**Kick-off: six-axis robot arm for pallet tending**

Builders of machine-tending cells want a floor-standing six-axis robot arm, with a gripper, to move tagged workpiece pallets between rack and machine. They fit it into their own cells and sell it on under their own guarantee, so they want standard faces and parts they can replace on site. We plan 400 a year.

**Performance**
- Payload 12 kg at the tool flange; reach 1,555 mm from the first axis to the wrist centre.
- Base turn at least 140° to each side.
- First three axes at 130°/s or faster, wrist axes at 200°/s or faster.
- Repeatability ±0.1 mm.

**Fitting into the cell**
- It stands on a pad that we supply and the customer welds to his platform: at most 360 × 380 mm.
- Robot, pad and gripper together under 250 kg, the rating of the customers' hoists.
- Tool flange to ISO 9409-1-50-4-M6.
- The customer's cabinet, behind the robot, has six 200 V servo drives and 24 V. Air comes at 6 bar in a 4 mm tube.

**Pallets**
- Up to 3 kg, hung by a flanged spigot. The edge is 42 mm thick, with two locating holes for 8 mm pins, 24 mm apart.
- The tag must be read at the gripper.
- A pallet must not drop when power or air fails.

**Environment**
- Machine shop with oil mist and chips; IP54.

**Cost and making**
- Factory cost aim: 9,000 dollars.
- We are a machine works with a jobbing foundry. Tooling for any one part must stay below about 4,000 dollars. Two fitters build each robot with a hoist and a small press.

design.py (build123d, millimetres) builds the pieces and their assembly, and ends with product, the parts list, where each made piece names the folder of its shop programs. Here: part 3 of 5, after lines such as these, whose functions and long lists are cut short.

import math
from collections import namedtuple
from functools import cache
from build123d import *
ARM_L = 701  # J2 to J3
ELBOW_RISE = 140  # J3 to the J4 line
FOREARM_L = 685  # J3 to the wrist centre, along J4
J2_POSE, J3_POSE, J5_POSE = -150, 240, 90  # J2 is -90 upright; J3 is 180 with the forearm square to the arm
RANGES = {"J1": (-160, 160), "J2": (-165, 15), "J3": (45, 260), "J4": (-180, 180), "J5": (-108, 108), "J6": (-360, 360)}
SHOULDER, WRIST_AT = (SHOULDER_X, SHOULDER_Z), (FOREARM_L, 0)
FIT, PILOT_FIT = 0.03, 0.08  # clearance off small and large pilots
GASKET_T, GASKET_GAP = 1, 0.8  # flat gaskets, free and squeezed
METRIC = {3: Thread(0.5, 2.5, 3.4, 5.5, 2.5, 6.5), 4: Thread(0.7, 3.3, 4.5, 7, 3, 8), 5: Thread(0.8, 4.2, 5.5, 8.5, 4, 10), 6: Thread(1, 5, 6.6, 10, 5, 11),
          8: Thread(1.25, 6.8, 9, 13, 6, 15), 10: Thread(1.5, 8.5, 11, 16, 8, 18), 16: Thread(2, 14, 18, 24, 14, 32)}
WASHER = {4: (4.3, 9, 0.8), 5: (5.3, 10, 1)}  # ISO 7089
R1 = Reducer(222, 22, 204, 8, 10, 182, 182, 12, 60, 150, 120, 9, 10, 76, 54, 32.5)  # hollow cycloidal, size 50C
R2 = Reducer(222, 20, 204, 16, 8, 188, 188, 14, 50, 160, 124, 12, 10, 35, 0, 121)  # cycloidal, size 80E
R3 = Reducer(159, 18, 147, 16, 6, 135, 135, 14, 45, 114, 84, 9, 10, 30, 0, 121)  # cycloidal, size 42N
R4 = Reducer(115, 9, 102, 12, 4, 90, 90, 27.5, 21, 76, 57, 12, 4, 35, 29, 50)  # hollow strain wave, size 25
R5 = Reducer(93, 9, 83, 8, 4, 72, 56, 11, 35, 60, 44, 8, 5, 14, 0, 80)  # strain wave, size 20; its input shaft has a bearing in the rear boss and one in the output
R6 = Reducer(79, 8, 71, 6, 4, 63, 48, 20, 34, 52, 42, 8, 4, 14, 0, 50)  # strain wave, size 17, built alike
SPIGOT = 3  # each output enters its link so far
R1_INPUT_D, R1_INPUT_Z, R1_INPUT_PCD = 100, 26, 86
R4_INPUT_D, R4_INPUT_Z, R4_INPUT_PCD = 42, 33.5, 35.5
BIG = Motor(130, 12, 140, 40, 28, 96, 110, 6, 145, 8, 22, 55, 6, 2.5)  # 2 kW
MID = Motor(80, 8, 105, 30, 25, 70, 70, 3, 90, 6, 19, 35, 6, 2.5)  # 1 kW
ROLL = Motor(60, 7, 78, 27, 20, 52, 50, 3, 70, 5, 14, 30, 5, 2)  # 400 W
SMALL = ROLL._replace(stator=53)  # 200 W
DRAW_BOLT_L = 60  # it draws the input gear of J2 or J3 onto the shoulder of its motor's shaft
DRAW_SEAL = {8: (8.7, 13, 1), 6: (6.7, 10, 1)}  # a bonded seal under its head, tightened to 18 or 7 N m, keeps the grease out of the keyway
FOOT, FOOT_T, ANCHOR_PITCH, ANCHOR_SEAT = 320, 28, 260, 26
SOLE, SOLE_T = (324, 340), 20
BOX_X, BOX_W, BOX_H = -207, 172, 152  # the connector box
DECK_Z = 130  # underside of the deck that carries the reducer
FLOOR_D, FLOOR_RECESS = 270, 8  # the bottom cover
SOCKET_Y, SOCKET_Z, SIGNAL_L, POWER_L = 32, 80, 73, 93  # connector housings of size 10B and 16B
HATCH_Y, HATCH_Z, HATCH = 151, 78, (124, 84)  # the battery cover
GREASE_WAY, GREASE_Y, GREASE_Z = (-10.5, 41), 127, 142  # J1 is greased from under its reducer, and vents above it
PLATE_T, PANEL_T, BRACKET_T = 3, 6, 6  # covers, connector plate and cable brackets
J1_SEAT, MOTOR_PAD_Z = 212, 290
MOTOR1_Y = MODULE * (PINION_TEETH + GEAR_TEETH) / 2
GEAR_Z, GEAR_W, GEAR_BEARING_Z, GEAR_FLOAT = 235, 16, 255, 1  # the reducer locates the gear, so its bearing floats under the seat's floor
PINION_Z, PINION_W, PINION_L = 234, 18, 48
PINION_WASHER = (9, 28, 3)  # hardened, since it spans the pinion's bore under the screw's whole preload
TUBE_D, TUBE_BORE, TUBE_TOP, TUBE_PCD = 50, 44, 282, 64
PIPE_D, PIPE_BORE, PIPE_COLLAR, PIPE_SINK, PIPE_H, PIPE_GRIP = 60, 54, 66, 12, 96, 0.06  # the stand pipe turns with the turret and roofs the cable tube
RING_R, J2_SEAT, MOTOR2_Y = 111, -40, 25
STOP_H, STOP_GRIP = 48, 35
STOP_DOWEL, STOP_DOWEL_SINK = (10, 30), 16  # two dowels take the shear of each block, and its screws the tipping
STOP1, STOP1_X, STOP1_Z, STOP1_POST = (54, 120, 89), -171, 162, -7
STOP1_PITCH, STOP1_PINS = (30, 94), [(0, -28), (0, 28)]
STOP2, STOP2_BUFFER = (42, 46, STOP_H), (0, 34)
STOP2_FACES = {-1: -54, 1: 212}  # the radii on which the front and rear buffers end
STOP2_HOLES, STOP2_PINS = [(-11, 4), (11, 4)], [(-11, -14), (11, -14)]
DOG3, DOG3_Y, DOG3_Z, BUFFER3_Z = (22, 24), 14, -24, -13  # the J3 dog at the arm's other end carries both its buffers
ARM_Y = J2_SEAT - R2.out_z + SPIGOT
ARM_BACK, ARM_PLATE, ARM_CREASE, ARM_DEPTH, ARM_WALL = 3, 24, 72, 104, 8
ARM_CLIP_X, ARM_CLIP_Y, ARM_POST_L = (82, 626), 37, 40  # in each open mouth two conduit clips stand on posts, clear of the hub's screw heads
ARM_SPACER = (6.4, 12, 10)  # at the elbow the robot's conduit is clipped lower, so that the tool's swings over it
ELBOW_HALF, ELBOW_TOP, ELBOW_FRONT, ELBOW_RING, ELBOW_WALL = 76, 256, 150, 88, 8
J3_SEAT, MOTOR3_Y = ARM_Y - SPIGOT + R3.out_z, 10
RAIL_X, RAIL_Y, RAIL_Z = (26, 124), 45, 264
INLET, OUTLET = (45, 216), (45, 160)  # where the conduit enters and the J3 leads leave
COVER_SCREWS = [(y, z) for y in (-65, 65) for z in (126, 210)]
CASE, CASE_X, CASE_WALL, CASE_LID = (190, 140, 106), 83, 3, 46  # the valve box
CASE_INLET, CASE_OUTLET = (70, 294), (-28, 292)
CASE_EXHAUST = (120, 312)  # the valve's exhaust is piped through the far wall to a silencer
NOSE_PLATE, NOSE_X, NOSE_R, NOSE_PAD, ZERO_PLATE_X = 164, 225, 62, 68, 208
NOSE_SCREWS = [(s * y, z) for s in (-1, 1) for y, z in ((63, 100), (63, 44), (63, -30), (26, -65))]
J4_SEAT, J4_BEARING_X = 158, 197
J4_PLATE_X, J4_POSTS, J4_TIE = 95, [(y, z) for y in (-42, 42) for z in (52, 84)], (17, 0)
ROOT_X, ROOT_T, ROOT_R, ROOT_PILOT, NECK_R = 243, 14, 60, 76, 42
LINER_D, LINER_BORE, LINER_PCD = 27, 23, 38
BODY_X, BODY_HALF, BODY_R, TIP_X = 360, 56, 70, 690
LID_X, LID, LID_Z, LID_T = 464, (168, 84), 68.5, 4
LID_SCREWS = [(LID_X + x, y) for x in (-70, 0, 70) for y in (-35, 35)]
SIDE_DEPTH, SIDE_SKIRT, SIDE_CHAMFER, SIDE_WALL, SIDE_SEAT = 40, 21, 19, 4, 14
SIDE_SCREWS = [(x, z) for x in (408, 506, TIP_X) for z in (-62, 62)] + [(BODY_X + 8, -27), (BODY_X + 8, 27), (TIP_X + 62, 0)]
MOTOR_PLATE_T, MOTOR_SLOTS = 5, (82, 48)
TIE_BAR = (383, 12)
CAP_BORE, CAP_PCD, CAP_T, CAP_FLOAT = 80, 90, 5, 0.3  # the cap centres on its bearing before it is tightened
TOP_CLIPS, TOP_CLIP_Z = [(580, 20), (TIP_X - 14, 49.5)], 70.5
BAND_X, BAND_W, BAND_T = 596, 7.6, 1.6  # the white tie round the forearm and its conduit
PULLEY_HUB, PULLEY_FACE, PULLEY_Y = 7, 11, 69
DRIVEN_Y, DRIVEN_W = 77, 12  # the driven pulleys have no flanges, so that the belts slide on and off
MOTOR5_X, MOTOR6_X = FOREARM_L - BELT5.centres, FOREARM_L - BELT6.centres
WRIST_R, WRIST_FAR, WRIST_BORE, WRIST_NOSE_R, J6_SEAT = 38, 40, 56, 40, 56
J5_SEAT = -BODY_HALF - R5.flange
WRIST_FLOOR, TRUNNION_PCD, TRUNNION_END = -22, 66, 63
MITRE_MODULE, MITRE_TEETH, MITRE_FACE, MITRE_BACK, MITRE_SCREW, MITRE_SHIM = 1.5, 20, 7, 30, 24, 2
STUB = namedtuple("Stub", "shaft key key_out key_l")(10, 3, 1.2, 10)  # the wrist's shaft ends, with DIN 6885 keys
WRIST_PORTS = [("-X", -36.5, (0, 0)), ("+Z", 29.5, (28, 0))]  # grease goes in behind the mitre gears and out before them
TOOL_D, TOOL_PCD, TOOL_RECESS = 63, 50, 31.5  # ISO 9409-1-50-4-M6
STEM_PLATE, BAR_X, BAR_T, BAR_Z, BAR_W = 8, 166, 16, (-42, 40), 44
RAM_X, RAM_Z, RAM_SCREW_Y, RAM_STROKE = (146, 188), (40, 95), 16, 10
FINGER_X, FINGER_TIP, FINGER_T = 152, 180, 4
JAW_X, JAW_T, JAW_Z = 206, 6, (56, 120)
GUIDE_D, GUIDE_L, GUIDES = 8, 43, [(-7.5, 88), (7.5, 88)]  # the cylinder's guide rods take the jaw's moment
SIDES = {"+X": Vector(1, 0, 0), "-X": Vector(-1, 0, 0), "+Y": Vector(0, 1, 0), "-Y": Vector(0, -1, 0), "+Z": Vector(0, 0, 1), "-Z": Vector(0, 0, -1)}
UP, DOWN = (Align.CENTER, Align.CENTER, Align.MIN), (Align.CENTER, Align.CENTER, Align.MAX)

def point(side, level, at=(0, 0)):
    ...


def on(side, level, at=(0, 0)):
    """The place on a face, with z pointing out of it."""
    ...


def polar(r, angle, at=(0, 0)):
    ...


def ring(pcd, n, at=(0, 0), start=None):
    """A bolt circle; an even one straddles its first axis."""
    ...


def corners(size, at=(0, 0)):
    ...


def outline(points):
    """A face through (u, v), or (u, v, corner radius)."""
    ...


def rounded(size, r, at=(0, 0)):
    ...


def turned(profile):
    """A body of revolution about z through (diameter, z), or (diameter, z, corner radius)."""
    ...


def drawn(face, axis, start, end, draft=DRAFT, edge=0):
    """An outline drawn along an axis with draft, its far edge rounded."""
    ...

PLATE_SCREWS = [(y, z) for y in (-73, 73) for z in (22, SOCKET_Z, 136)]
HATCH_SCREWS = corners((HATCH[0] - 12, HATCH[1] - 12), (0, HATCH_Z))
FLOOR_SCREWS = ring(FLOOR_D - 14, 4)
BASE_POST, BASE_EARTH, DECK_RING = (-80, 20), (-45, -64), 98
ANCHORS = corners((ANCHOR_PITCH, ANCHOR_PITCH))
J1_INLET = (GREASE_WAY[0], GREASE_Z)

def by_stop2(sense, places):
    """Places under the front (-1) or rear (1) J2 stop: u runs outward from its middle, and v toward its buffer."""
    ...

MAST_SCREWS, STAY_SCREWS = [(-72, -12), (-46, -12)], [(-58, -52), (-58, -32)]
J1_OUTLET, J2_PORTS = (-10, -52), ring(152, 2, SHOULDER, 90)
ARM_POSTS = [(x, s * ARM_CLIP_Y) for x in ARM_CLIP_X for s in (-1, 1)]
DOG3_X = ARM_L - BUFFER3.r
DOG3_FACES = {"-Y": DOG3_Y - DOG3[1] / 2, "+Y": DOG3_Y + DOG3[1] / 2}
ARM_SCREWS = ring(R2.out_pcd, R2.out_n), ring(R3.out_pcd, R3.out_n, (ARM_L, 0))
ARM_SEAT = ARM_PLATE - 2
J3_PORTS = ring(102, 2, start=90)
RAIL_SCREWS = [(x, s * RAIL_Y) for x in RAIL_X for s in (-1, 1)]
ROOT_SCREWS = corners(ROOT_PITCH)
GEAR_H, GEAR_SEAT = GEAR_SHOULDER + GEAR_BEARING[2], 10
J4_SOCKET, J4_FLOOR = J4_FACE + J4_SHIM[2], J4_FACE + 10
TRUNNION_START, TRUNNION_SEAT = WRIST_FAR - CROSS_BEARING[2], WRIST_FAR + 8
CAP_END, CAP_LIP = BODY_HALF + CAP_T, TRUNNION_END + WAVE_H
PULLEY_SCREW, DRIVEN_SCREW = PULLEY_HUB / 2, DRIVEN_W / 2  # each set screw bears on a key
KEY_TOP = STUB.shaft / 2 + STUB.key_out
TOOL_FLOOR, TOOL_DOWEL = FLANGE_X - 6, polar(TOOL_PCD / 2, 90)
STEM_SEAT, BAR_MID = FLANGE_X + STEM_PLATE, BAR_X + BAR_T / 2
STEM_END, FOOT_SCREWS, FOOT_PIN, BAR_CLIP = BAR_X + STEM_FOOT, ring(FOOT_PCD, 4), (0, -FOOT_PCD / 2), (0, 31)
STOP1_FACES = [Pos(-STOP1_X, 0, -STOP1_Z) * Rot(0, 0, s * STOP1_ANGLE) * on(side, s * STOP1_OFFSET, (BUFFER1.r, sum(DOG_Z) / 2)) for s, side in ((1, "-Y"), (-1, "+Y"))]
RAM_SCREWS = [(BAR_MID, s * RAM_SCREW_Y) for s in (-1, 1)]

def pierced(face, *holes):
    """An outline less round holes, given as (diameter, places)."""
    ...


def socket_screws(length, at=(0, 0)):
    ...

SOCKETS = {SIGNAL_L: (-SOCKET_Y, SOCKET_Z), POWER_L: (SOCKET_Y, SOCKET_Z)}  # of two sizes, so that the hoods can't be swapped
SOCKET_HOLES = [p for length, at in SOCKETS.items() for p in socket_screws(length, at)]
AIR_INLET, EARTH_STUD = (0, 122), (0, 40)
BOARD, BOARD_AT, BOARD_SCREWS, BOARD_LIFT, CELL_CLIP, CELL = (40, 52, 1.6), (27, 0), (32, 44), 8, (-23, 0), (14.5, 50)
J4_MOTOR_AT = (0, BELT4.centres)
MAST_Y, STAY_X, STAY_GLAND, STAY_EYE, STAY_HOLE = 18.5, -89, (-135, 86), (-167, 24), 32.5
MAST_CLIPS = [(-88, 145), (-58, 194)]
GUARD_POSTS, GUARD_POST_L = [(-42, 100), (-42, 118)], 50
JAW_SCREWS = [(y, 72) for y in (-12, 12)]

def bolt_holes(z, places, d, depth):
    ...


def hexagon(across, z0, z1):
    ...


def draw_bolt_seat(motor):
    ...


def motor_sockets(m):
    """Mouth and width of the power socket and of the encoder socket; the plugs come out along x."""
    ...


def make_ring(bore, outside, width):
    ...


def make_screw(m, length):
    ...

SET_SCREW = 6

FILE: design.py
def make_grease_plug():
    with BuildPart() as plug:
        add(turned([(0, -8), (10, -8), (10, 0), (14, 0), (14, 3), (0, 3)]))
        add(hexagon(5, -2, 3), mode=Mode.SUBTRACT)
    return plug.part


def make_buffer(b):
    return turned([(0, -b.stud), (b.m, -b.stud), (b.m, 0), (b.d, 0), (b.d, b.h, 2), (0, b.h)])


EARTH_WASHER = (5.3, 10, 0.6)  # DIN 6798 A; it bites into a face that is masked from the paint


def make_earth_washer():
    with BuildPart() as washer:
        add(make_ring(*EARTH_WASHER))
        with PolarLocations(EARTH_WASHER[1] / 2, 11):
            Box(2.4, 0.6, 2, mode=Mode.SUBTRACT)
    return washer.part


CLIP_D, SMALL_CLIP_D, HOSE_CLIP_D, CLIP_T, CLIP_REACH = 26, 21, 10, 2, 9


def clip_loop(d):
    return d / 2 + CLIP_REACH, 0, d / 2 + CLIP_T


def make_p_clip(d):
    """The screw stands at the origin; the loop lies toward +x, along y."""
    with BuildPart() as clip:
        with BuildSketch(Plane.XZ):
            Polygon((-8, 0), (d / 2 + CLIP_REACH, 0), (d / 2 + CLIP_REACH - 3, CLIP_T), (-8, CLIP_T), align=None)
            with Locations(clip_loop(d)[::2]):
                Circle(d / 2 + CLIP_T - 0.1)
                Circle(d / 2, mode=Mode.SUBTRACT)
        extrude(amount=7.5, both=True)
        bolt_holes(CLIP_T, [(0, 0)], 6.4, CLIP_T)
    return clip.part


def band_outline(grow):
    """The way of the tie round both side covers and over the conduit."""
    skirt, face, top, edge = BODY_HALF + GASKET_GAP + SIDE_SKIRT, BODY_HALF + GASKET_GAP + SIDE_DEPTH + grow, TOP_CLIP_Z + grow, BODY_R - SIDE_CHAMFER + 0.4 * grow
    flank = [(skirt - 1.2 + 0.4 * grow, -top), (face, -edge), (face, edge), (skirt - 1.2 + 0.4 * grow, top)]
    reach, _, rise = clip_loop(SMALL_CLIP_D)
    r = SMALL_CLIP_D / 2 + grow
    crown = (TOP_CLIPS[0][1] + reach + 4, TOP_CLIP_Z + rise + r + 1.2, r)
    return outline([*((y, z, 5 + grow) for y, z in flank), crown, *((-y, z, 5 + grow) for y, z in flank[::-1])])


def make_forearm_tie():
    with BuildPart() as tie:
        extrude(band_outline(BAND_T), BAND_W / 2, both=True)
        with Locations((BODY_HALF + GASKET_GAP + SIDE_DEPTH, 0)):  # its head
            Box(7.6, 12, 12, align=(Align.MIN, Align.CENTER, Align.CENTER))
        extrude(band_outline(0), BAND_W, both=True, mode=Mode.SUBTRACT)
    return tie.part


CELL_X, CELL_Z = 15.5, 9.5

def make_cell_clip():
    with BuildPart() as clip:
        with BuildSketch(Plane.XZ):
            Rectangle(2 * CELL_X, 5, align=(Align.CENTER, Align.MIN))
            with Locations((-CELL_X, CELL_Z), (CELL_X, CELL_Z)):
                Circle(CELL[0] / 2 + 1.5)
                Circle(CELL[0] / 2, mode=Mode.SUBTRACT)
                Rectangle(CELL[0] - 1.5, CELL[0], align=(Align.CENTER, Align.MIN), mode=Mode.SUBTRACT)
        extrude(amount=10, both=True)
        bolt_holes(5, [(0, 0)], METRIC[3].clear, 5)
    return clip.part


def make_cell():
    return turned([(0, -CELL[1] / 2), (CELL[0], -CELL[1] / 2, 1), (CELL[0], CELL[1] / 2, 1), (0, CELL[1] / 2)])


SOCKET_H, SOCKET_BACK, HOOD_H, HOOD_GLAND = 26, -8, 62, (0, 16)


def make_bulkhead_socket(length):
    with BuildPart() as socket:
        extrude(pierced(rounded((43, length + 20), 4), (METRIC[4].clear, socket_screws(length))), 4)
        extrude(rounded((43, length), 5), SOCKET_H)
        extrude(rounded((34, length - 9), 2), SOCKET_BACK)  # the contact insert
        for s in (-1, 1):  # latch levers
            add(drawn(outline([(s * (length / 2 - inset), z, 3) for inset, z in ((22.5, 12), (4.5, 10), (2.5, 40), (14.5, 40))]), "X", -24, 24, 0))
        extrude(Plane.XY.offset(SOCKET_H) * rounded((43, length + 7), 1), 20, mode=Mode.SUBTRACT)
    return socket.part


def make_hood(length):
    with BuildPart() as hood:
        extrude(rounded((43, length), 5), HOOD_H)
        fillet(hood.edges().group_by(Axis.Z)[-1], 4)
        bolt_holes(HOOD_H, [HOOD_GLAND], 25, 12)
    return hood.part


GLAND_H = 26


def make_cable_gland(m, bore=0):
    # Without a bore it is one with the ready-made cable that it comes on
    with BuildPart() as gland:
        add(turned([(0, -8), (m, -8), (m, 12), (m + 3, 12), (m + 3, GLAND_H, 5), (0, GLAND_H)]))
        add([hexagon(m + 4, 0, 4), hexagon(m + 4, 10, 19)])
        if bore:
            Hole(bore / 2)
    return gland.part


FITTING_D, FITTING_H = 40, 38


def make_conduit_gland(d, seal):
    """It takes the conduit at one end, and its seal closes on the loom at the other."""
    with BuildPart() as gland:
        add(turned([(0, -12), (32, -12), (32, 0), (FITTING_D, 0), (FITTING_D, 9), (d + 10, 9), (d + 10, FITTING_H - 6), (d + 5, FITTING_H), (0, FITTING_H)]))
        add(hexagon(42, 0, 9))
        Hole(seal / 2)
        bolt_holes(FITTING_H, [(0, 0)], d, FITTING_H - 6)
    return gland.part


def make_nut(m, across, height):
    with BuildPart() as nut:
        add(hexagon(across, 0, height))
        Hole(m / 2)
    return nut.part


def make_lock_nut():
    with BuildPart() as nut:
        add(make_nut(6, 10, 5.2))
        add(turned([(6, 5.2), (9.4, 5.2), (9.4, 6.3), (8, 7), (6, 7)]))
    return nut.part


UNION_L, UNION_H = 18, 7


def make_exhaust_union():
    with BuildPart() as union:
        Cylinder(6, UNION_L, align=DOWN)
        add(hexagon(15, 0, UNION_H))
        bolt_holes(UNION_H, [(0, 0)], 5, 6)
        Hole(2)
    return union.part


def make_silencer():
    """The air leaves through the pores of its sintered cone."""
    with BuildPart() as silencer:
        add(turned([(0, -4), (5, -4), (5, 0), (7.5, 0), (7.5, 4), (5.5, 13, 1), (0, 13)]))
        add(hexagon(8, 0, 4))
        bolt_holes(11, [(0, 0)], 3, 15)
    return silencer.part


def make_air_inlet():
    with BuildPart() as inlet:
        add(turned([(0, -18), (12, -18), (12, 16), (0, 16)]))
        add(hexagon(15, 0, 5))
        Hole(2)
    return inlet.part


AIR_MOUTH = (17, 0, 10)


def make_air_fitting():
    with BuildPart() as fitting:
        add(turned([(0, -4), (5, -4), (5, 0), (9.5, 0), (9.5, 16, 2), (0, 16)]))
        add(hexagon(10, 0, 4))
        with Locations(Plane(AIR_MOUTH, z_dir=(1, 0, 0))):
            Cylinder(4.2, AIR_MOUTH[0], align=DOWN)
            Cylinder(1.3, AIR_MOUTH[0] + 2, align=DOWN, mode=Mode.SUBTRACT)
        bolt_holes(AIR_MOUTH[2], [(0, 0)], 2.2, AIR_MOUTH[2] + 4)
    return fitting.part


CASE_SPLIT, CASE_DECK = CASE[2] - CASE_LID, 11
CASE_SCREWS = corners((CASE[0] - 18, CASE[1] - 18), (CASE_X, 0))
VALVE_AT, VALVE, READER_AT, READER = (108, 46), (100, 28, 22), (22, 0), (40, 84, 26)
VALVE_SCREWS, READER_SCREWS = [(VALVE_AT[0] + x, VALVE_AT[1] + 6) for x in (-10, 36)], [(READER_AT[0], y) for y in (-34, 34)]


def case_shell(z0, z1, floor):
    with BuildPart() as shell:
        extrude(Plane.XY.offset(z0) * rounded(CASE[:2], 9, (CASE_X, 0)), z1 - z0)
        fillet(shell.edges().group_by(Axis.Z)[0 if floor > 0 else -1], 3)
        room = pierced(rounded([v - 2 * CASE_WALL for v in CASE[:2]], 6.5, (CASE_X, 0)), (15, CASE_SCREWS))
        extrude(Plane.XY.offset(z0 + floor) * room, z1 - z0, mode=Mode.SUBTRACT)
    return shell.part


def make_valve_box():
    with BuildPart() as box:
        add(case_shell(0, CASE_SPLIT, CASE_WALL))
        with Locations(*VALVE_SCREWS, *READER_SCREWS):
            Cylinder(5, CASE_DECK, align=UP)
        bolt_holes(CASE_DECK, VALVE_SCREWS + READER_SCREWS, 4, 9.5)
        bolt_holes(CASE_SPLIT, CASE_SCREWS, 4, 12)
        bolt_holes(CASE_WALL, RAIL_SCREWS, METRIC[5].clear, CASE_WALL)
        with Locations(on("-Y", -CASE[1] / 2, (CASE_INLET[0], CASE_INLET[1] - RAIL_Z)), on("+X", CASE_X + CASE[0] / 2, (CASE_OUTLET[0], CASE_OUTLET[1] - RAIL_Z))):
            Cylinder(16.2, 2 * CASE_WALL, mode=Mode.SUBTRACT)
        with Locations(on("+Y", CASE[1] / 2, (CASE_EXHAUST[0], CASE_EXHAUST[1] - RAIL_Z))):
            Cylinder(6.1, 2 * CASE_WALL, mode=Mode.SUBTRACT)
    return box.part


def make_valve_box_lid():
    with BuildPart() as lid:
        add(case_shell(CASE_SPLIT, CASE[2], -CASE_WALL))
        bolt_holes(CASE[2], CASE_SCREWS, METRIC[4].clear, CASE_LID)
        bolt_holes(CASE[2], CASE_SCREWS, METRIC[4].spot, CASE_LID - 21)
    return lid.part


VALVE_PORTS = [on("-Y", VALVE_AT[1] - VALVE[1] / 2, (VALVE_AT[0] + x, VALVE[2] / 2)) for x in (-4, 14, 32, -22)]  # supply, the two outlets and the common exhaust
PUSH_IN_L, CHECK_VALVE_L = 12, 24


def make_valve():
    with BuildPart() as valve:
        extrude(rounded(VALVE[:2], 2, VALVE_AT), VALVE[2])
        with Locations(VALVE_PORTS[0]):
            Cylinder(2.5, 6, align=DOWN, mode=Mode.SUBTRACT)
        with Locations(*VALVE_PORTS[1:]):
            Cylinder(6, PUSH_IN_L, align=UP)
        with Locations((VALVE_AT[0] - 35, VALVE_AT[1], VALVE[2])):  # the coil
            Box(26, 24, 12, align=UP)
        bolt_holes(VALVE[2], VALVE_SCREWS, METRIC[4].clear, VALVE[2])
    return valve.part


def make_check_valve():
    with BuildPart() as check:
        add(turned([(0, -4), (5, -4), (5, 0), (9.5, 0), (9.5, CHECK_VALVE_L, 1), (0, CHECK_VALVE_L)]))
        add(hexagon(10, 0, 6))
        Hole(1.1)
    return check.part


def make_tag_reader():
    with BuildPart() as reader:
        extrude(rounded(READER[:2], 4, READER_AT), READER[2])
        bolt_holes(READER[2], READER_SCREWS, METRIC[4].clear, READER[2])
        bolt_holes(READER[2], READER_SCREWS, METRIC[4].spot, READER[2] - VALVE[2])
    return reader.part


HEAD_D, HEAD_L = 28, 22


def make_read_head():
    return turned([(0, -11), (8, -11), (8, 0), (HEAD_D, 0), (HEAD_D, HEAD_L - 7), (HEAD_D - 8, HEAD_L, 2), (0, HEAD_L)])


RAM_AT, RAM_PORTS = (0, 70), [(0, 52), (0, 85)]
PISTON_X = RAM_X[1] - 14


def make_air_cylinder():
    with BuildPart() as body:
        add(drawn(rounded((BAR_W, RAM_Z[1] - RAM_Z[0]), 2, (0, sum(RAM_Z) / 2)), "X", *RAM_X, 0))
        with Locations(on("+X", PISTON_X - RAM_STROKE, RAM_AT)):
            Cylinder(12.5, RAM_STROKE + 6, align=UP, mode=Mode.SUBTRACT)
            Cylinder(5.05, 30, align=UP, mode=Mode.SUBTRACT)
        with Locations(*(on("+X", JAW_X, at) for at in GUIDES)):
            Cylinder(GUIDE_D / 2 + FIT, GUIDE_L + RAM_STROKE + 0.5, align=DOWN, mode=Mode.SUBTRACT)
        with Locations(*(on("+X", RAM_X[0], at) for at in RAM_PORTS)):
            Cylinder(2.5, 6, align=UP, mode=Mode.SUBTRACT)
        bolt_holes(RAM_Z[1], RAM_SCREWS, METRIC[5].clear, RAM_Z[1] - RAM_Z[0])
    return body.part


def make_air_piston():
    with BuildPart() as piston:
        with Locations(on("+X", PISTON_X, RAM_AT)):
            Cylinder(12.45, 6, align=UP)
            Cylinder(5, JAW_X - PISTON_X, align=UP)
        with Locations(*(on("+X", JAW_X, at) for at in GUIDES)):
            Cylinder(GUIDE_D / 2, GUIDE_L, align=DOWN)
        add(drawn(pierced(rounded((40, 38), 3, (0, JAW_Z[0] + 19)), (5, JAW_SCREWS)), "X", JAW_X - 7, JAW_X, 0))
    return piston.part


# ================================================================ where everything stands
BASE = Pos(0, 0, SOLE_T)
ARM = BASE * on("-Y", ARM_Y, SHOULDER) * Rot(0, 0, -J2_POSE)
ELBOW = BASE * Pos(point("+Y", 0, polar(ARM_L, -J2_POSE, SHOULDER))) * Rot(0, J2_POSE + J3_POSE - 90, 0)
FORE = ELBOW * Pos(0, 0, ELBOW_RISE)
WRIST = FORE * Pos(FOREARM_L, 0, 0) * Rot(0, J5_POSE, 0)
J4_LINE, J5_LINE, J6_LINE = FORE * on("+X", 0), WRIST * on("+Y", 0), WRIST * on("+X", 0)


def facing(side, level, at, x):
    return Plane(point(side, level, at), x_dir=SIDES[x], z_dir=SIDES[side]).location


REDUCER = dict(zip(RANGES, (R1, R2, R3, R4, R5, R6)))
REDUCER_AT = {"J1": BASE * on("-Z", J1_SEAT), "J2": BASE * on("-Y", J2_SEAT, SHOULDER), "J3": ELBOW * on("-Y", J3_SEAT),
              "J4": FORE * on("+X", J4_SEAT), "J5": FORE * on("+Y", J5_SEAT, WRIST_AT), "J6": WRIST * facing("+X", J6_SEAT, (0, 0), "+Z")}
MOTOR = dict(zip(RANGES, (BIG, BIG, MID, ROLL, SMALL, SMALL)))
MOTOR_AT = {"J1": BASE * facing("-Z", MOTOR_PAD_Z, (0, MOTOR1_Y), "-X"), "J2": BASE * facing("-Y", MOTOR2_Y, SHOULDER, "-X"), "J3": ELBOW * facing("-Y", MOTOR3_Y, (0, 0), "+Z"),
            "J4": FORE * facing("+X", J4_PLATE_X, J4_MOTOR_AT, "-Y"), "J5": FORE * facing("-Y", -BODY_HALF, (MOTOR5_X, 0), "-X"), "J6": FORE * facing("+Y", BODY_HALF, (MOTOR6_X, 0), "-X")}
FLIP = Rot(180, 0, 0)


def up(z):
    return Pos(0, 0, z)


GEAR_AT = BASE * up(GEAR_Z) * Rot(0, 0, 90)
PINION_AT = MOTOR_AT["J1"] * up(MOTOR_PAD_Z - PINION_Z)
MOTOR_PULLEY_AT = {j: MOTOR_AT[j] * up(PULLEY_Y - BODY_HALF) for j in ("J4", "J5", "J6")}
WRIST_PULLEY_AT = [FORE * on("-Y", -DRIVEN_Y, WRIST_AT), J5_LINE * up(DRIVEN_Y)]
BELT_Y = PULLEY_Y + PULLEY_HUB + 2
MITRE_AT = [J6_LINE * Rot(0, 0, 180 / MITRE_TEETH), J5_LINE]
HOLLOW_PULLEY_X = J4_SEAT - R4_INPUT_Z + SPIGOT - PULLEY_FACE
SET_SCREWS_AT = [*(at * on("+X", ROLL.shaft / 2 + ROLL.key_out + SET_SCREW, (0, PULLEY_SCREW)) for at in MOTOR_PULLEY_AT.values()),
                 *(at * on("+X", KEY_TOP + SET_SCREW, (0, DRIVEN_SCREW)) for at in WRIST_PULLEY_AT), *(at * on("+X", KEY_TOP + SET_SCREW, (0, MITRE_SCREW)) for at in MITRE_AT)]
KEYS_AT = [at * on("+X", KEY_TOP - STUB.key, (0, z)) * Rot(0, 0, 90) for wheels, z in ((MITRE_AT, MITRE_SCREW), (WRIST_PULLEY_AT, DRIVEN_SCREW)) for at in wheels]
PLUGS_AT = [BASE * on("+Y", GREASE_Y, J1_INLET), BASE * on("+Z", MOTOR_PAD_Z, J1_OUTLET), *(BASE * on("+Y", MOTOR2_Y, at) for at in J2_PORTS),
            *(ELBOW * on("+Y", MOTOR3_Y, at) for at in J3_PORTS), *(WRIST * on(*port) for port in WRIST_PORTS)]
PANEL = BASE * facing("-X", BOX_X, (0, 0), "-Y")
SOCKET_AT = [PANEL * Pos(*at, PANEL_T) for at in SOCKETS.values()]
EARTH_AT = {"plate earth": PANEL * Pos(*EARTH_STUD) * FLIP, "base earth": BASE * on("-Z", DECK_Z, BASE_EARTH)}
HOOD_GLAND_AT = [at * Pos(*HOOD_GLAND, SOCKET_H + HOOD_H) for at in SOCKET_AT]
HATCH_AT = BASE * on("-Y", HATCH_Y + GASKET_GAP, (0, HATCH_Z))  # the cover's inner face
BOARD_PLACE = HATCH_AT * Pos(*BOARD_AT, BOARD_LIFT)
CELLS_AT = [HATCH_AT * Pos(*CELL_CLIP) * on("+Y", 0, (s * CELL_X, CELL_Z)) for s in (-1, 1)]
STOP1_PLACE = BASE * Pos(STOP1_X, 0, STOP1_Z)
STOP2_PLACES = [BASE * on("-Y", J2_SEAT, *by_stop2(sense, [(0, 0)])) * Rot(0, 0, angle + 90 * (1 + sense)) for sense, angle in STOP2_FACES.items()]
STOP_DOWELS_AT = [at * Pos(*pin, -STOP_DOWEL_SINK) for at, pins in zip((STOP1_PLACE, *STOP2_PLACES), (STOP1_PINS, STOP2_PINS, STOP2_PINS)) for pin in pins]
BUFFERS_AT = {"J1": [STOP1_PLACE * face for face in STOP1_FACES], "J2": [at * on("+Y", STOP2[1] / 2, STOP2_BUFFER) for at in STOP2_PLACES],
              "J3": [ARM * on(side, y, (DOG3_X, BUFFER3_Z)) for side, y in DOG3_FACES.items()]}
PIPE_GLAND_AT = BASE * up(MOTOR_PAD_Z + PIPE_H)
MAST_AT = BASE * Pos(0, MAST_Y, MOTOR_PAD_Z)
STAY_AT = BASE * Pos(STAY_X, 0, MOTOR_PAD_Z) * Rot(0, 0, 90)
POST_L, TIE_POST_L, CLIP_POST_L = ELBOW_FRONT - J4_PLATE_X - MOTOR_PLATE_T, 90, 90
CLIPS_AT = [BASE * on("-Z", DECK_Z - CLIP_POST_L, BASE_POST) * Rot(0, 0, 90),
            MAST_AT * on("-Y", -BRACKET_T, MAST_CLIPS[0]) * Rot(0, 0, 90),
            *(FORE * Pos(*at, TOP_CLIP_Z) * Rot(0, 0, 90) for at in TOP_CLIPS)]
ARM_POSTS_AT = [ARM * Pos(x, y, ARM_PLATE) * Rot(0, 0, -math.copysign(90, y)) for x, y in ARM_POSTS]
ARM_SPACER_AT = ARM_POSTS_AT.pop(2)
CONDUIT_CLIPS_AT = [MAST_AT * on("-Y", -BRACKET_T, MAST_CLIPS[1]) * Rot(0, 0, 90), *(at * up(ARM_POST_L) for at in ARM_POSTS_AT), ARM_SPACER_AT * up(ARM_SPACER[2])]
MAST_CLIPS_AT, ARM_CLIPS_AT = [CLIPS_AT[1], CONDUIT_CLIPS_AT[0]], CONDUIT_CLIPS_AT[1:]
HOSE_CLIP_AT = WRIST * facing("-X", BAR_X, BAR_CLIP, "-Z")
CLIP_NUTS_AT = [*(at * up(-BRACKET_T) * FLIP for at in MAST_CLIPS_AT), HOSE_CLIP_AT * up(CLIP_T) * Rot(0, 0, 30)]
GUARD_AT = MAST_AT * on("-Y", -BRACKET_T - GUARD_POST_L)
FLANKS_AT = [FORE * on("-Y", -BODY_HALF), FORE * on("+Y", BODY_HALF)]
CASE_AT = ELBOW * up(RAIL_Z)
PORTS_AT = [CASE_AT * up(CASE_DECK) * port for port in VALVE_PORTS]
GLANDS_AT = [STAY_AT * on("-Y", -BRACKET_T, STAY_GLAND), ELBOW * on("-Y", -CASE[1] / 2, CASE_INLET), ELBOW * on("-Y", -ELBOW_HALF - 2, INLET)]
SMALL_GLAND_AT = ELBOW * on("+X", CASE_X + CASE[0] / 2, CASE_OUTLET)
EXHAUST_AT = ELBOW * on("+Y", CASE[1] / 2, CASE_EXHAUST)
NUTS_AT = [at * up(-wall) * FLIP for at, wall in ((GLANDS_AT[0], BRACKET_T), (GLANDS_AT[1], CASE_WALL), (SMALL_GLAND_AT, CASE_WALL))]
EYE_AT = STAY_AT * on("-Y", -BRACKET_T, STAY_EYE)
OUTLET_AT = ELBOW * on("+Y", ELBOW_HALF + 2, OUTLET)
HEAD_AT = WRIST * on("-Z", BAR_Z[0], (BAR_MID, 0))
AIR_FITTINGS_AT = [WRIST * on("-X", RAM_X[0], at) * Rot(0, 0, 150) for at in RAM_PORTS]


def leaning(y, z0, draft, at):
    """A place on a drafted wall that looks toward -y, and is at y where z is z0."""
    return BASE * Pos(0, y, z0) * Rot(-draft, 0, 0) * on("-Y", 0, (at[0], at[1] - z0))


# ---------------------------------------------------------------- screws: the body that they ride on, size, length and places
def spread(frame, places, z=0):
    return [frame * Pos(*at, z) for at in places]


def at_side(frame, side, level, places):
    return [frame * on(side, level, at) for at in places]


def case_screws(joint, behind=False):
    r = REDUCER[joint]
    return spread(REDUCER_AT[joint] * (FLIP if behind else up(r.flange)), ring(r.pcd, r.n))


def motor_screws(joint):
    return spread(MOTOR_AT[joint] * FLIP, ring(MOTOR[joint].pcd, 4), MOTOR[joint].flange)


SCREWS = {
    "anchors": ("base", 16, 45, spread(BASE, ANCHORS, ANCHOR_SEAT)),
    "J1 output": ("base", 10, 35, at_side(BASE, "-Z", DECK_Z, ring(R1.out_pcd, R1.out_n))),
    "cable tube": ("base", 4, 12, at_side(BASE, "-Z", DECK_Z - 4, ring(TUBE_PCD, 4))),
    "bottom cover": ("base", 4, 10, at_side(BASE, "-Z", FLOOR_RECESS - PLATE_T, FLOOR_SCREWS)),
    "connector plate": ("base", 5, 14, spread(PANEL, PLATE_SCREWS, PANEL_T)),
    "sockets": ("base", 4, 10, spread(PANEL, SOCKET_HOLES, PANEL_T + 4)),
    "plate earth": ("base", 5, 6, [EARTH_AT["plate earth"] * up(EARTH_WASHER[2])]),
    "base earth": ("base", 5, 12, [EARTH_AT["base earth"] * up(EARTH_WASHER[2])]),
    "battery cover": ("base", 4, 10, at_side(BASE, "+Y", HATCH_Y + GASKET_GAP + PLATE_T, HATCH_SCREWS)),
    "board": ("base", 3, 8, spread(BOARD_PLACE, corners(BOARD_SCREWS), BOARD[2])),
    "cell clip": ("base", 3, 8, spread(HATCH_AT, [CELL_CLIP], 5)),
    "base clip": ("base", 6, 12, [CLIPS_AT[0] * up(CLIP_T)]),
    "J1 stop": ("base", 10, 50, spread(STOP1_PLACE, corners(STOP1_PITCH), STOP_GRIP)),
    "centre gear": ("J1 gear", 5, 16, spread(GEAR_AT, ring(R1_INPUT_PCD, 6), GEAR_SEAT)),
    "pinion": ("J1 rotor", 8, 20, [PINION_AT * up(PINION_WASHER[2])]),
    "J1 case": ("turret", 10, 40, case_screws("J1")),
    "J1 motor": ("turret", 8, 25, motor_screws("J1")),
    "J2 case": ("turret", 8, 35, case_screws("J2")),
    "J2 motor": ("turret", 8, 25, motor_screws("J2")),
    "J2 input": ("J2 rotor", BIG.m, DRAW_BOLT_L, [MOTOR_AT["J2"] * up(draw_bolt_seat(BIG) + DRAW_SEAL[BIG.m][2])]),
    "J2 stops": ("turret", 10, 50, [screw for at in STOP2_PLACES for screw in spread(at, STOP2_HOLES, STOP_GRIP)]),
    "brackets": ("turret", 6, 16, spread(BASE, MAST_SCREWS + STAY_SCREWS, MOTOR_PAD_Z + BRACKET_T)),
    "mast clips": ("turret", 6, 16, [at * up(CLIP_T) for at in MAST_CLIPS_AT]),
    "guard": ("turret", 5, 12, spread(GUARD_AT, GUARD_POSTS, PLATE_T)),
    "J2 output": ("arm", 10, 35, spread(ARM, ARM_SCREWS[0], ARM_SEAT)),
    "J3 output": ("arm", 10, 35, spread(ARM, ARM_SCREWS[1], ARM_SEAT)),
    "arm clips": ("arm", 6, 12, [at * up(CLIP_T) for at in ARM_CLIPS_AT[:-1]]),
    "elbow clip": ("arm", 6, 20, [ARM_CLIPS_AT[-1] * up(CLIP_T)]),
    "J3 input": ("J3 rotor", MID.m, DRAW_BOLT_L, [MOTOR_AT["J3"] * up(draw_bolt_seat(MID) + DRAW_SEAL[MID.m][2])]),
    "J3 case": ("elbow", 6, 30, case_screws("J3")),
    "J3 motor": ("elbow", 6, 20, motor_screws("J3")),
    "J4 housing": ("elbow", 6, 25, spread(J4_LINE, NOSE_SCREWS, NOSE_PLATE - 2)),
    "J4 case": ("elbow", 4, 16, case_screws("J4", True)),
    "J4 motor": ("elbow", 5, 12, motor_screws("J4")),
    "J4 plate": ("elbow", 5, 16, at_side(FORE, "-X", J4_PLATE_X - WASHER[5][2], J4_POSTS)),
    "elbow cover": ("elbow", 5, 50, at_side(ELBOW, "-X", -42, COVER_SCREWS)),
    "valve box": ("elbow", 5, 12, spread(CASE_AT, RAIL_SCREWS, CASE_WALL + WASHER[5][2])),
    "valve and reader": ("elbow", 4, 30, spread(CASE_AT, VALVE_SCREWS + READER_SCREWS, CASE_DECK + VALVE[2])),
    "valve box lid": ("elbow", 4, 30, spread(CASE_AT, CASE_SCREWS, CASE_SPLIT + 21)),
    "hollow pulley": ("J4 input", 3, 12, at_side(FORE, "-X", HOLLOW_PULLEY_X, ring(R4_INPUT_PCD, 6))),
    "J4 output": ("forearm", 4, 16, spread(J4_LINE, ring(R4.out_pcd, R4.out_n), J4_FLOOR)),
    "liner": ("forearm", 3, 8, spread(J4_LINE, ring(LINER_PCD, 3), J4_FLOOR + 3)),
    "forearm": ("forearm", 8, 30, spread(J4_LINE, ROOT_SCREWS, ROOT_X + ROOT_T)),
    "J5 case": ("forearm", 4, 16, case_screws("J5", True)),
    "bearing cap": ("forearm", 4, 12, at_side(FORE, "+Y", CAP_END, ring(CAP_PCD, 6, WRIST_AT))),
    "J5 motor": ("forearm", 5, 12, motor_screws("J5")),
    "J6 motor": ("forearm", 5, 12, motor_screws("J6")),
    "J5 plate": ("forearm", 4, 12, spread(MOTOR_AT["J5"], corners(MOTOR_SLOTS), MOTOR_PLATE_T + WASHER[4][2])),
    "J6 plate": ("forearm", 4, 12, spread(MOTOR_AT["J6"], corners(MOTOR_SLOTS), MOTOR_PLATE_T + WASHER[4][2])),
    "near cover": ("forearm", 4, 20, spread(FLANKS_AT[0], SIDE_SCREWS, GASKET_GAP + SIDE_SEAT)),
    "far cover": ("forearm", 4, 20, spread(FLANKS_AT[1], SIDE_SCREWS, GASKET_GAP + SIDE_SEAT)),
    "top lid": ("forearm", 4, 12, at_side(FORE, "+Z", LID_Z + LID_T, LID_SCREWS)),
    "bottom lid": ("forearm", 4, 12, at_side(FORE, "-Z", -LID_Z - LID_T, LID_SCREWS)),
    "forearm clips": ("forearm", 6, 12, [at * up(CLIP_T) for at in CLIPS_AT[2:]]),
    "J5 output": ("wrist", 5, 16, spread(J5_LINE, ring(R5.out_pcd, R5.out_n), WRIST_FLOOR)),
    "trunnion": ("wrist", 4, 16, spread(J5_LINE, ring(TRUNNION_PCD, 6), TRUNNION_SEAT)),
    "J6 case": ("wrist", 4, 16, case_screws("J6")),
    "J6 output": ("flange", 4, 16, spread(J6_LINE, ring(R6.out_pcd, R6.out_n), TOOL_FLOOR)),
    "stem": ("flange", 6, 16, spread(J6_LINE, ring(TOOL_PCD, 4), STEM_SEAT)),
    "foot": ("flange", 5, 16, spread(J6_LINE, FOOT_SCREWS, BAR_X + BAR_T + WASHER[5][2])),
    "hose clip": ("flange", 6, 16, spread(J6_LINE, [BAR_CLIP], BAR_MID)),
    "cylinder": ("flange", 5, 70, spread(WRIST, RAM_SCREWS, RAM_Z[1] + FINGER_T)),
    "jaw": ("jaw", 5, 12, spread(J6_LINE, JAW_SCREWS, JAW_X + JAW_T)),
}
SCREW_SIZES = sorted({row[1:3] for row in SCREWS.values()})
PAINTED_SCREWS = {(10, 35), (8, 35), (6, 30), (6, 25), (8, 30), (10, 50)}  # sprayed over with the castings
WASHED = {4: ["J5 plate", "J6 plate"], 5: ["J4 plate", "valve box", "foot"]}  # heads over slots, on plastic, or fully tightened on aluminium


def screws(m, length):
    return [at * make_screw(m, length) for row in SCREWS.values() if row[1:3] == (m, length) for at in row[3]]


def screw_names(group):
    _, m, length, places = SCREWS[group]
    earlier = list(SCREWS.values())[:list(SCREWS).index(group)]
    first = sum(len(row[3]) for row in earlier if row[1:3] == (m, length))
    return [f"Screw M{m}x{length}-{first + k + 1}" for k in range(len(places))]


def washers(m):
    return [at * FLIP * make_ring(*WASHER[m]) for group in WASHED[m] for at in SCREWS[group][3]]


def washer_names(group):
    _, m, _, places = SCREWS[group]
    return [f"Washer M{m}-{len(places) * WASHED[m].index(group) + k + 1}" for k in range(len(places))]


def where(frame, *at):
    return [round(v, 3) for v in (frame * Pos(*(at or (0, 0, 0)))).position]


def way(frame, *direction):
    return [round(v, 5) for v in (frame * Pos(*(direction or (0, 0, 1)))).position - frame.position]


def each(places, piece):
    return [at * piece for at in places]

# ================================================================ wiring
# Breaker, fuses of each supply, drivers, brake relays and stop circuit are in the cabinet; its stop button opens the drives' contactors and drops the brake supply.
# 200 V three-phase, one servo driver an axis, through the power socket: J1 and J2 7.5 A, J3 4.8 A, J4 2.6 A, J5 and J6 1.6 A, three times that for a second.
# 24 V brake supply, one relay output an axis, through the power socket: 0.9 A on J1 and J2, 0.5 A on J3, 0.3 A on the others.
# 5 V encoder supply, 0.6 A, and one RS-485 pair an axis, through the signal socket and the encoder board; 3.6 V, 0.6 mA, from the two cells while that is off.
# 24 V tool supply, 0.3 A, one valve output and the tag reader's RS-485 pair, through the signal socket; air at 6 bar through the air inlet.
# The phases of J1 to J3 have 40 A contacts, which take 1.5 mm2 or more; all else has 10 A ones, which take 0.14 to 2.5 mm2.
# The power socket's leading earth contact goes to the base casting and to the connector plate.
# Only the data pairs are screened, each as a thin torsion cable that bears 500 degrees a metre or more; all other leads through the joints are loose fine-stranded wires.
# Each screen has a pin of its own, FG, through the board and the signal socket, and is earthed in the cabinet.
# The gripper shuts when the valve is off. Without air, the check valve keeps its pressure, and after that the cylinder's spring keeps the pins in the pallet.
# Where a loom passes the seal of a gland, the gaps between its wires are filled with sealant
ENCODER_PINS = [["+5V", "GND", f"SD{k}+", f"SD{k}-", "VBAT", "GND", "FG"] for k in range(1, 7)]
SIGNAL_PINS = ["+5V", "GND", *(net for pins in ENCODER_PINS for net in pins[2:4]), "+5V", "GND", "FG", "FG"]
CELL_PINS = [["CELL1", "GND"], ["CELL2", "GND"]]
READER_PINS, VALVE_PINS = ["+24V", "0V", "TAG+", "TAG-", "FG"], ["VALVE", "0V"]
SERVO = {"J1": ("Main", 1), "J2": ("Main", 2), "J3": ("Elbow", 1), "J4": ("Roll", 1), "J5": ("Wrist", 1), "J6": ("Wrist", 2)}
# Power plug, encoder plug, wire size, amps of a phase and of the brake.
LEADS = {BIG: ("M23 6", "M12 8", "AWG14", 7.5, 0.9), MID: ("M17 6", "M12 8", "1.5 mm2", 4.8, 0.5),
         ROLL: ("Micro-Fit 2x3", "Micro-Fit 2x4", "AWG22", 2.6, 0.3), SMALL: ("Micro-Fit 2x3", "Micro-Fit 2x4", "AWG22", 1.6, 0.3)}
ENCODER_PAIR, READER_PAIR = (0.08, 3), (0.14, 3.4)  # mm2 and diameter; only the reader's goes straight to the signal socket
CONDUIT, SMALL_CONDUIT = "conduit 19", "conduit 15"
CABLE_DROP_X = -430  # where the cables and the air hose go down toward the cabinet


def end(copy, by, frame, at, out=(0, 0, 1), **more):
    return {"on": copy, "by": by, "at": where(frame, *at), "out": way(frame, *out), **more}


def contacts(power, rows, count):
    """Crimped contacts in rows of six, counted from the middle of the power or the signal socket's insert."""
    copy, frame, pitch, size = ("Power socket-1", SOCKET_AT[1], 10, "16B") if power else ("Bulkhead socket-1", SOCKET_AT[0], 8, "10B")
    places = [(4.5 * (column - 2.5), pitch * row, SOCKET_BACK) for row in rows for column in range(6)]
    middle = [sum(values) / len(places) for values in zip(*places)]
    return end(copy, "ferrule", frame, middle, (0, 0, -1), pins={str(k): where(frame, *at) for k, at in enumerate(places[:count], 1)}, keyed=f"the only housing of size {size}")


def held(frame, at, along, **how):
    return {**how, "at": where(frame, *at), "along": way(frame, *along)}


def closed_by(group):
    return screw_names(group)[-1]


def clamped(n, group):
    return held(CLIPS_AT[n - 1], clip_loop(SMALL_CLIP_D), (0, 1, 0), by=f"Harness clip-{n}", after=closed_by(group))


def clipped(n):
    return held(CONDUIT_CLIPS_AT[n - 1], clip_loop(CLIP_D), (0, 1, 0), by=f"Conduit clip-{n}", after=closed_by({1: "mast clips", 5: "elbow clip"}.get(n, "arm clips")))


def glanded(copy, frame):
    return held(frame, (0, 0, 22), (0, 0, 1), by=copy)


def run(start, length, finish, cover=None, frame=BASE, *points):
    return {"via": [start, length, *(where(frame, *at) for at in points), finish], **({"cover": cover} if cover else {})}


def valve_port(k):
    return end("Valve-1" if k else "Check valve-1", "fitting", PORTS_AT[k], (0, 0, PUSH_IN_L if k else CHECK_VALVE_L))


def reader_terminal(y):
    return end("Tag reader-1", "spring", CASE_AT, (READER_AT[0] + READER[0] / 2, y, CASE_DECK + 16), (1, 0, 0), row=way(CASE_AT, 0, 1, 0), pitch=2.5)


def motor_ends(joint, **more):
    (name, n), frame = SERVO[joint], MOTOR_AT[joint]
    sockets = zip(("motor", "encoder"), ("brake", "encoder"), LEADS[MOTOR[joint]], motor_sockets(MOTOR[joint]))
    return {f"{joint} {key}": end(f"{name} motor {part}-{n}", plug, frame, mouth, (1, 0, 0), row=way(frame), keyed=f"coding pin and sleeve marked {joint}", **more) for key, part, plug, (mouth, _) in sockets}


def motor_wires(joint, start, finish):
    """Phases, earth and brake; start and finish are an end and the number of its pins that come before."""
    gauge, amps, brake = LEADS[MOTOR[joint]][2:]
    cores = [*((joint + phase, f"{gauge} flex {colour}", amps) for phase, colour in zip("UVW", ("red", "white", "black"))), ("PE", f"{gauge} flex green-yellow", 0),
             (joint + "B+", "AWG24 flex brown", brake), (joint + "B-", "AWG24 flex blue", brake)]
    return [[net, *(f"{name}.{before + pin}" for name, before in (start, finish)), wire, load] for pin, (net, wire, load) in enumerate(cores, 1)]


def fine_wire(net, pin, colour, amps, start, finish):
    return [net, *(f"{name}.{before + pin}" for name, before in (start, finish)), f"0.14 mm2 flex {colour}", amps]


def signal_leads(nets, pair, start, finish):
    """The single wires and the screened pair of an encoder or of the reader, pin to pin. Pins 3 and 4 are the pair, and the last is its screen's drain wire."""
    singles = {1: ("red", 0.2), 2: ("black", 0.2), 5: ("orange", 0.01), 6: ("grey", 0.01)}
    cores = [[nets[pin - 1], str(start[1] + pin), str(finish[1] + pin), colour, 0.01] for pin, colour in ((3, "blue"), (4, "violet"), (len(nets), "white"))]
    cable = {"kind": f"3x{pair[0]} screened robot cable for torsion, twisted pair and drain", "d": pair[1], "from": start[0], "to": finish[0], "cores": cores}
    return [fine_wire(nets[pin - 1], pin, *wire, start, finish) for pin, wire in singles.items() if pin < len(nets)], cable


def encoder_leads(joint, start, finish):
    return signal_leads(ENCODER_PINS[list(SERVO).index(joint)], ENCODER_PAIR, start, finish)


def loom(wires, signals, *cables):
    return {"wires": wires + [wire for singles, _ in signals for wire in singles], "cables": [*(pair for _, pair in signals), *cables]}


WRIST_JOINTS = ("J5", "J6")


def wrist_plugs(side, other, **more):
    """The two plug pairs under the elbow cover, where the wrist's harness parts from the arm's."""
    plugs = (("wrist power", "Micro-Fit 2x6", 130), ("wrist signal", "Micro-Fit 2x7", 150))
    return {name: {"by": plug, "at": where(ELBOW, -30, -22, z), "out": way(ELBOW, 0, side, 0), "row": way(ELBOW, 1, 0, 0), "body": "elbow", "mates": f"{other}.{name}", **more} for name, plug, z in plugs}


def arm_harness():
    ends = {"power": contacts(True, [row - 2.5 for row in range(6)], 36), "tool": contacts(False, [-3, -2], len(READER_PINS + VALVE_PINS)),
            "air": end("Air inlet-1", "fitting", PANEL, (*AIR_INLET, PANEL_T - 18), (0, 0, -1)), "valve": valve_port(0), "reader": reader_terminal(4),
            "coil": end("Valve-1", "spring", CASE_AT, (VALVE_AT[0] - 35, VALVE_AT[1] - 12, CASE_DECK + VALVE[2] + 6), (0, -1, 0), row=way(CASE_AT, 1, 0, 0), pitch=3.5),
            **wrist_plugs(-1, "Wrist", fitted_in_place=True)}
    wires = [fine_wire(net, pin, colour, 0.1, ("tool", len(READER_PINS)), ("coil", 0)) for pin, (net, colour) in enumerate(zip(VALVE_PINS, ("black", "blue")), 1)]
    signals = [signal_leads(READER_PINS, READER_PAIR, ("tool", 0), ("reader", 0))]
    for k, joint in enumerate(SERVO):
        ends[f"{joint} board"] = {"board": "Encoder board-1", "ref": joint, "keyed": f"sleeve marked {joint}"}
        if joint in WRIST_JOINTS:
            motor, encoder = ("wrist power", 6 * WRIST_JOINTS.index(joint)), ("wrist signal", 7 * WRIST_JOINTS.index(joint))
        else:
            ends |= motor_ends(joint, fitted_in_place=joint == "J3")  # its contacts are crimped on the bench, and clicked into their housings behind the gland
            motor, encoder = (f"{joint} motor", 0), (f"{joint} encoder", 0)
        wires += motor_wires(joint, ("power", 6 * k), motor)
        signals.append(encoder_leads(joint, (f"{joint} board", 0), encoder))
    holds = {
        "base": clamped(1, "base clip"), "pipe": held(PIPE_GLAND_AT, (0, 0, 18), (0, 0, 1), by="Pipe gland-1"), "mast": clamped(2, "mast clips"),
        **{name: glanded(f"Conduit gland-{n}", GLANDS_AT[n - 1]) for n, name in enumerate(("stay", "box", "inlet"), 1)},
        **{name: clipped(n) for n, name in enumerate(("tool mast", "tool low", "low", "tool high", "high"), 1)},
        "outlet": held(OUTLET_AT, (0, 0, 14), (0, 0, 1), by="Cable gland-1"), "tool stay": held(EYE_AT, (0, 0, -BRACKET_T / 2), (0, 0, 1), by="Conduit grommet-1"),
        "sockets": held(BASE, (-112, 0.5, 27.5), (1, 0, 0)), "board": held(BASE, (-12, 72, 66), (-0.9, -0.4, -0.2)),
        "turret": held(BASE, (-116, 0, 454.5), (-1, 0, 0)), "motors": held(BASE, (-145, 175, 440), (0.8, 0.6, 0)),
        "in elbow": held(ELBOW, (43, -44, 192), (0, 0.3, -1)), "J3": held(ELBOW, (-32, 144, 122), (-0.6, 0, -0.8)),
    }
    runs = [
        # The branches to the connector plate and the battery cover have the slack to be plugged while these are held off the base.
        run("power", 195, "sockets", None, BASE, (-158, -44, 84), (-142, -52, 58), (-160, -30, 34), (-140, -4, 29)),
        run("tool", 190, "sockets", None, BASE, (-160, 36, 72), (-142, 16, 76), (-166, 8, 52), (-145, 2, 36)),
        run("air", 190, "sockets", None, BASE, (-140, 0, 114), (-124, -10, 86), (-150, -8, 58)),
        *(run(f"{joint} board", length, "board") for joint, length in zip(SERVO, (90, 80) * 3)),
        run("board", 230, "sockets", "ties", BASE, (-70, 60, 45), (-125, 55, 34), (-152, 26, 28)), run("sockets", 32, "base"),
        # The wires lie loose in their sleeve and twist over 330 mm along J1, from the bend at the base's floor to the top of the stand pipe.
        run("base", 444, "pipe", "grey sleeve", BASE, (-42, 0, 28), (-12, 0, 41), (0, 0, 72), (0, 0, 120), (0, 0, 280)),
        run("pipe", 125, "mast", "grey sleeve", BASE, (-14, 0, 444)), run("mast", 28, "turret", "grey sleeve"),
        run("turret", 215, "motors", "sleeve", BASE, (-165, 45, 451), (-172, 120, 444)),
        run("motors", 66, "J1 motor", "sleeve"), run("motors", 110, "J1 encoder", "sleeve"),
        run("motors", 235, "J2 motor", "sleeve", BASE, (-40, 190, 398)), run("motors", 262, "J2 encoder", "sleeve", BASE, (-40, 216, 412)),
        run("turret", 283, "stay", "grey sleeve", BASE, (-172, -30, 425), (-182, -85, 385), (-140, -130, 376)),
        # to give J2 and J3 their whole travel
        run("stay", 530, "low", CONDUIT, BASE, (10, -156, 360), (60, -205, 345), (120, -240, 362), (162, -228, 418), (138, -186, 464)),
        run("low", 547, "high", CONDUIT, ARM, (353, 0, 52)),
        run("high", 565, "inlet", CONDUIT, ELBOW, (12, -150, 0), (-44, -200, 50), (-28, -215, 130), (28, -180, 198)),
        run("inlet", 72, "in elbow"),
        run("in elbow", 160, "outlet", None, ELBOW, (48, -22, 162), (48, 30, 160)), run("outlet", 130, "J3", "sleeve", ELBOW, (25, 138, 158)), run("J3", 63, "J3 motor", "sleeve"), run("J3", 78, "J3 encoder", "sleeve"),
        run("in elbow", 75, "J4 motor", None, ELBOW, (28, -44, 170), (8, -36, 172)), run("in elbow", 105, "J4 encoder", None, ELBOW, (22, -48, 164), (-10, -44, 168)),
        run("in elbow", 130, "wrist power", None, ELBOW, (30, -46, 146), (-12, -48, 134)), run("in elbow", 125, "wrist signal", None, ELBOW, (28, -48, 156), (-10, -51, 150)),
        run("pipe", 142, "tool mast", "sleeve", BASE, (4, 0, 455), (-14, 0, 494)),
        run("tool mast", 425, "tool stay", CONDUIT, BASE, (-170, -40, 470), (-208, -105, 385), (-165, -160, 325)),
        run("tool stay", 630, "tool low", CONDUIT, BASE, (20, -202, 316), (120, -268, 328), (192, -272, 396), (180, -210, 468)),
        run("tool low", 547, "tool high", CONDUIT, ARM, (353, 0, 80)),
        run("tool high", 605, "box", CONDUIT, ELBOW, (14, -190, -28), (-26, -246, 38), (10, -252, 130), (62, -200, 245)),
        run("box", 115, "valve"), run("box", 128, "coil"), run("box", 116, "reader", None, ELBOW, (72, -22, 293)),
    ]
    return {"name": "Arm", "after": "Silencer-1", "ends": ends, "holds": holds, "runs": runs, **loom(wires, signals, {"kind": "PU hose", "d": 4, "from": "air", "to": "valve"})}


def wrist_harness():
    """It is made and tested whole, and its motor plugs pass the liner of J4 one after another."""
    ends, wires, signals = wrist_plugs(1, "Arm"), [], []
    for k, joint in enumerate(WRIST_JOINTS):
        ends |= motor_ends(joint)
        wires += motor_wires(joint, ("wrist power", 6 * k), (f"{joint} motor", 0))
        signals.append(encoder_leads(joint, ("wrist signal", 7 * k), (f"{joint} encoder", 0)))
    holds = {"post": held(FORE, (J4_PLATE_X - TIE_POST_L + 6, 7, 0), (1, 0, 0), tie="Tie post-1"), "bar": held(FORE, (TIE_BAR[0], 0, 2), (1, 0, 0), tie="Tie bar-1")}
    runs = [
        run("wrist power", 65, "post"), run("wrist signal", 65, "post"), run("post", 384, "bar", None, FORE, (110, 0, 0), (200, 0, 0)),
        run("bar", 75, "J6 motor"), run("bar", 85, "J6 encoder"), run("bar", 160, "J5 motor", None, FORE, (432, 6, -38), (490, 10, -40)), run("bar", 165, "J5 encoder", None, FORE, (432, 14, -38), (490, 32, -40)),
    ]
    return {"name": "Wrist", "after": closed_by("J6 plate"), "ends": ends, "holds": holds, "runs": runs, **loom(wires, signals)}


def gripper_harness():
    ends = {"open": valve_port(1), "shut": valve_port(2), "aerial": reader_terminal(CASE_OUTLET[0]), "head": end("Read head-1", "lead", HEAD_AT, (0, HEAD_D / 2, 7), (0, 1, 0)),
            **{f"port {n}": end(f"Air fitting-{n}", "fitting", AIR_FITTINGS_AT[n - 1], AIR_MOUTH, (1, 0, 0)) for n in (1, 2)}}
    holds = {"gland": glanded("Small conduit gland-1", SMALL_GLAND_AT), "back": clamped(3, "forearm clips"), "front": clamped(4, "forearm clips"),
             "tip": held(FORE, (750, 72, 59), (0.9, 0.6, -0.75)), "stem": held(HOSE_CLIP_AT, clip_loop(HOSE_CLIP_D), (0, 1, 0), by="Hose clip-1", after=closed_by("hose clip"))}
    runs = [
        run("open", 118, "gland", None, ELBOW, (132, -20, 290)), run("shut", 100, "gland", None, ELBOW, (147, -16, 290)), run("aerial", 165, "gland", None, ELBOW, (85, -28, 308)),
        # to give J4, J5 and J6 their whole travel
        run("gland", 850, "back", SMALL_CONDUIT, FORE, (272, -50, 115), (292, -68, 10), (300, -40, -62), (318, 45, -56), (325, 74, 20), (365, 58, 95), (455, 42, 106)),
        run("back", 103, "front", SMALL_CONDUIT), run("front", 83, "tip", SMALL_CONDUIT),
        run("tip", 490, "stem", "white spiral", FORE, (765, 135, -20), (735, 145, -115), (705, 85, -160)),
        run("stem", 68, "port 1", None, WRIST, (150, -27, 24)), run("stem", 100, "port 2", None, WRIST, (148, -36, 42)), run("stem", 138, "head", None, WRIST, (160, -42, 0), (168, -44, -38)),
    ]
    cables = [{"kind": "white PU hose", "d": 4, "from": "open", "to": "port 1"}, {"kind": "white PU hose", "d": 4, "from": "shut", "to": "port 2"},
              {"kind": "read head robot cable", "d": 2.6, "from": "aerial", "to": "head", "amps": 0.1}]
    return {"name": "Gripper", "after": "Silencer-1", "ends": ends, "holds": holds, "runs": runs, "cables": cables}


def cabinet_cable(n, name):
    """The first stretch of a ready-made cable from its hood toward the cabinet."""
    mouth = end(f"Hood gland-{n}", "lead", HOOD_GLAND_AT[n - 1], (0, 0, GLAND_H))
    floor = {"by": "open", "at": [CABLE_DROP_X, mouth["at"][1], 12], "out": [0.2, 0, 1]}
    return {"name": name, "ends": {"hood": mouth, "floor": floor}, "runs": [run("hood", 166, "floor")], "cables": [{"kind": "robot cable", "d": 17, "from": "hood", "to": "floor"}]}


def air_supply():
    """The first stretch of the hose from the cell's air line."""
    ends = {"inlet": end("Air inlet-1", "fitting", PANEL, (*AIR_INLET, PANEL_T + 16)), "floor": {"by": "open", "at": [CABLE_DROP_X, 0, 12], "out": [0.2, 0, 1]}}
    return {"name": "Air supply", "ends": ends, "runs": [run("inlet", 270, "floor")], "cables": [{"kind": "PU hose", "d": 4, "from": "inlet", "to": "floor"}]}


def link(name, after, first, second, length, cover, points, frame=BASE, **carries):
    return {"name": name, "after": after, "ends": {"a": first, "b": second}, "runs": [run("a", length, "b", cover, frame, *points)], **carries}


def earth_lead(screw, washer, side, out, length, *points):
    """From one of the power insert's two earth terminals to a screw of its own; the lug is laid on its washer before the screw goes in."""
    terminal = end("Power socket-1", "ferrule", SOCKET_AT[1], (0, side * (POWER_L / 2 - 9), SOCKET_BACK), (0, 0, -1))
    lug = end(screw_names(screw)[0], "ring M5", EARTH_AT[screw], (0, 0, EARTH_WASHER[2]), out, row=way(EARTH_AT[screw]))
    return link(screw.capitalize(), f"Earth washer-{washer}", terminal, lug, length, None, points, wires=[["PE", "a.1", "b.1", "AWG14 flex green-yellow"]])


def cell_lead(n, length, *points):
    cell = end(f"Encoder cell-{n}", "lead", CELLS_AT[n - 1], (0, 0, -CELL[1] / 2), (0, 0, -1))
    socket = {"board": "Encoder board-1", "ref": f"J{7 + n}", "keyed": "either cell may take either socket"}
    wires = [[net, f"a.{pin}", f"b.{pin}", f"AWG26 {colour}", 0.3] for pin, (net, colour) in enumerate(zip(CELL_PINS[n - 1], ("red", "black")), 1)]
    return link(f"Cell {n} lead", f"Encoder cell-{n}", cell, socket, length, "twisted", points, wires=wires)
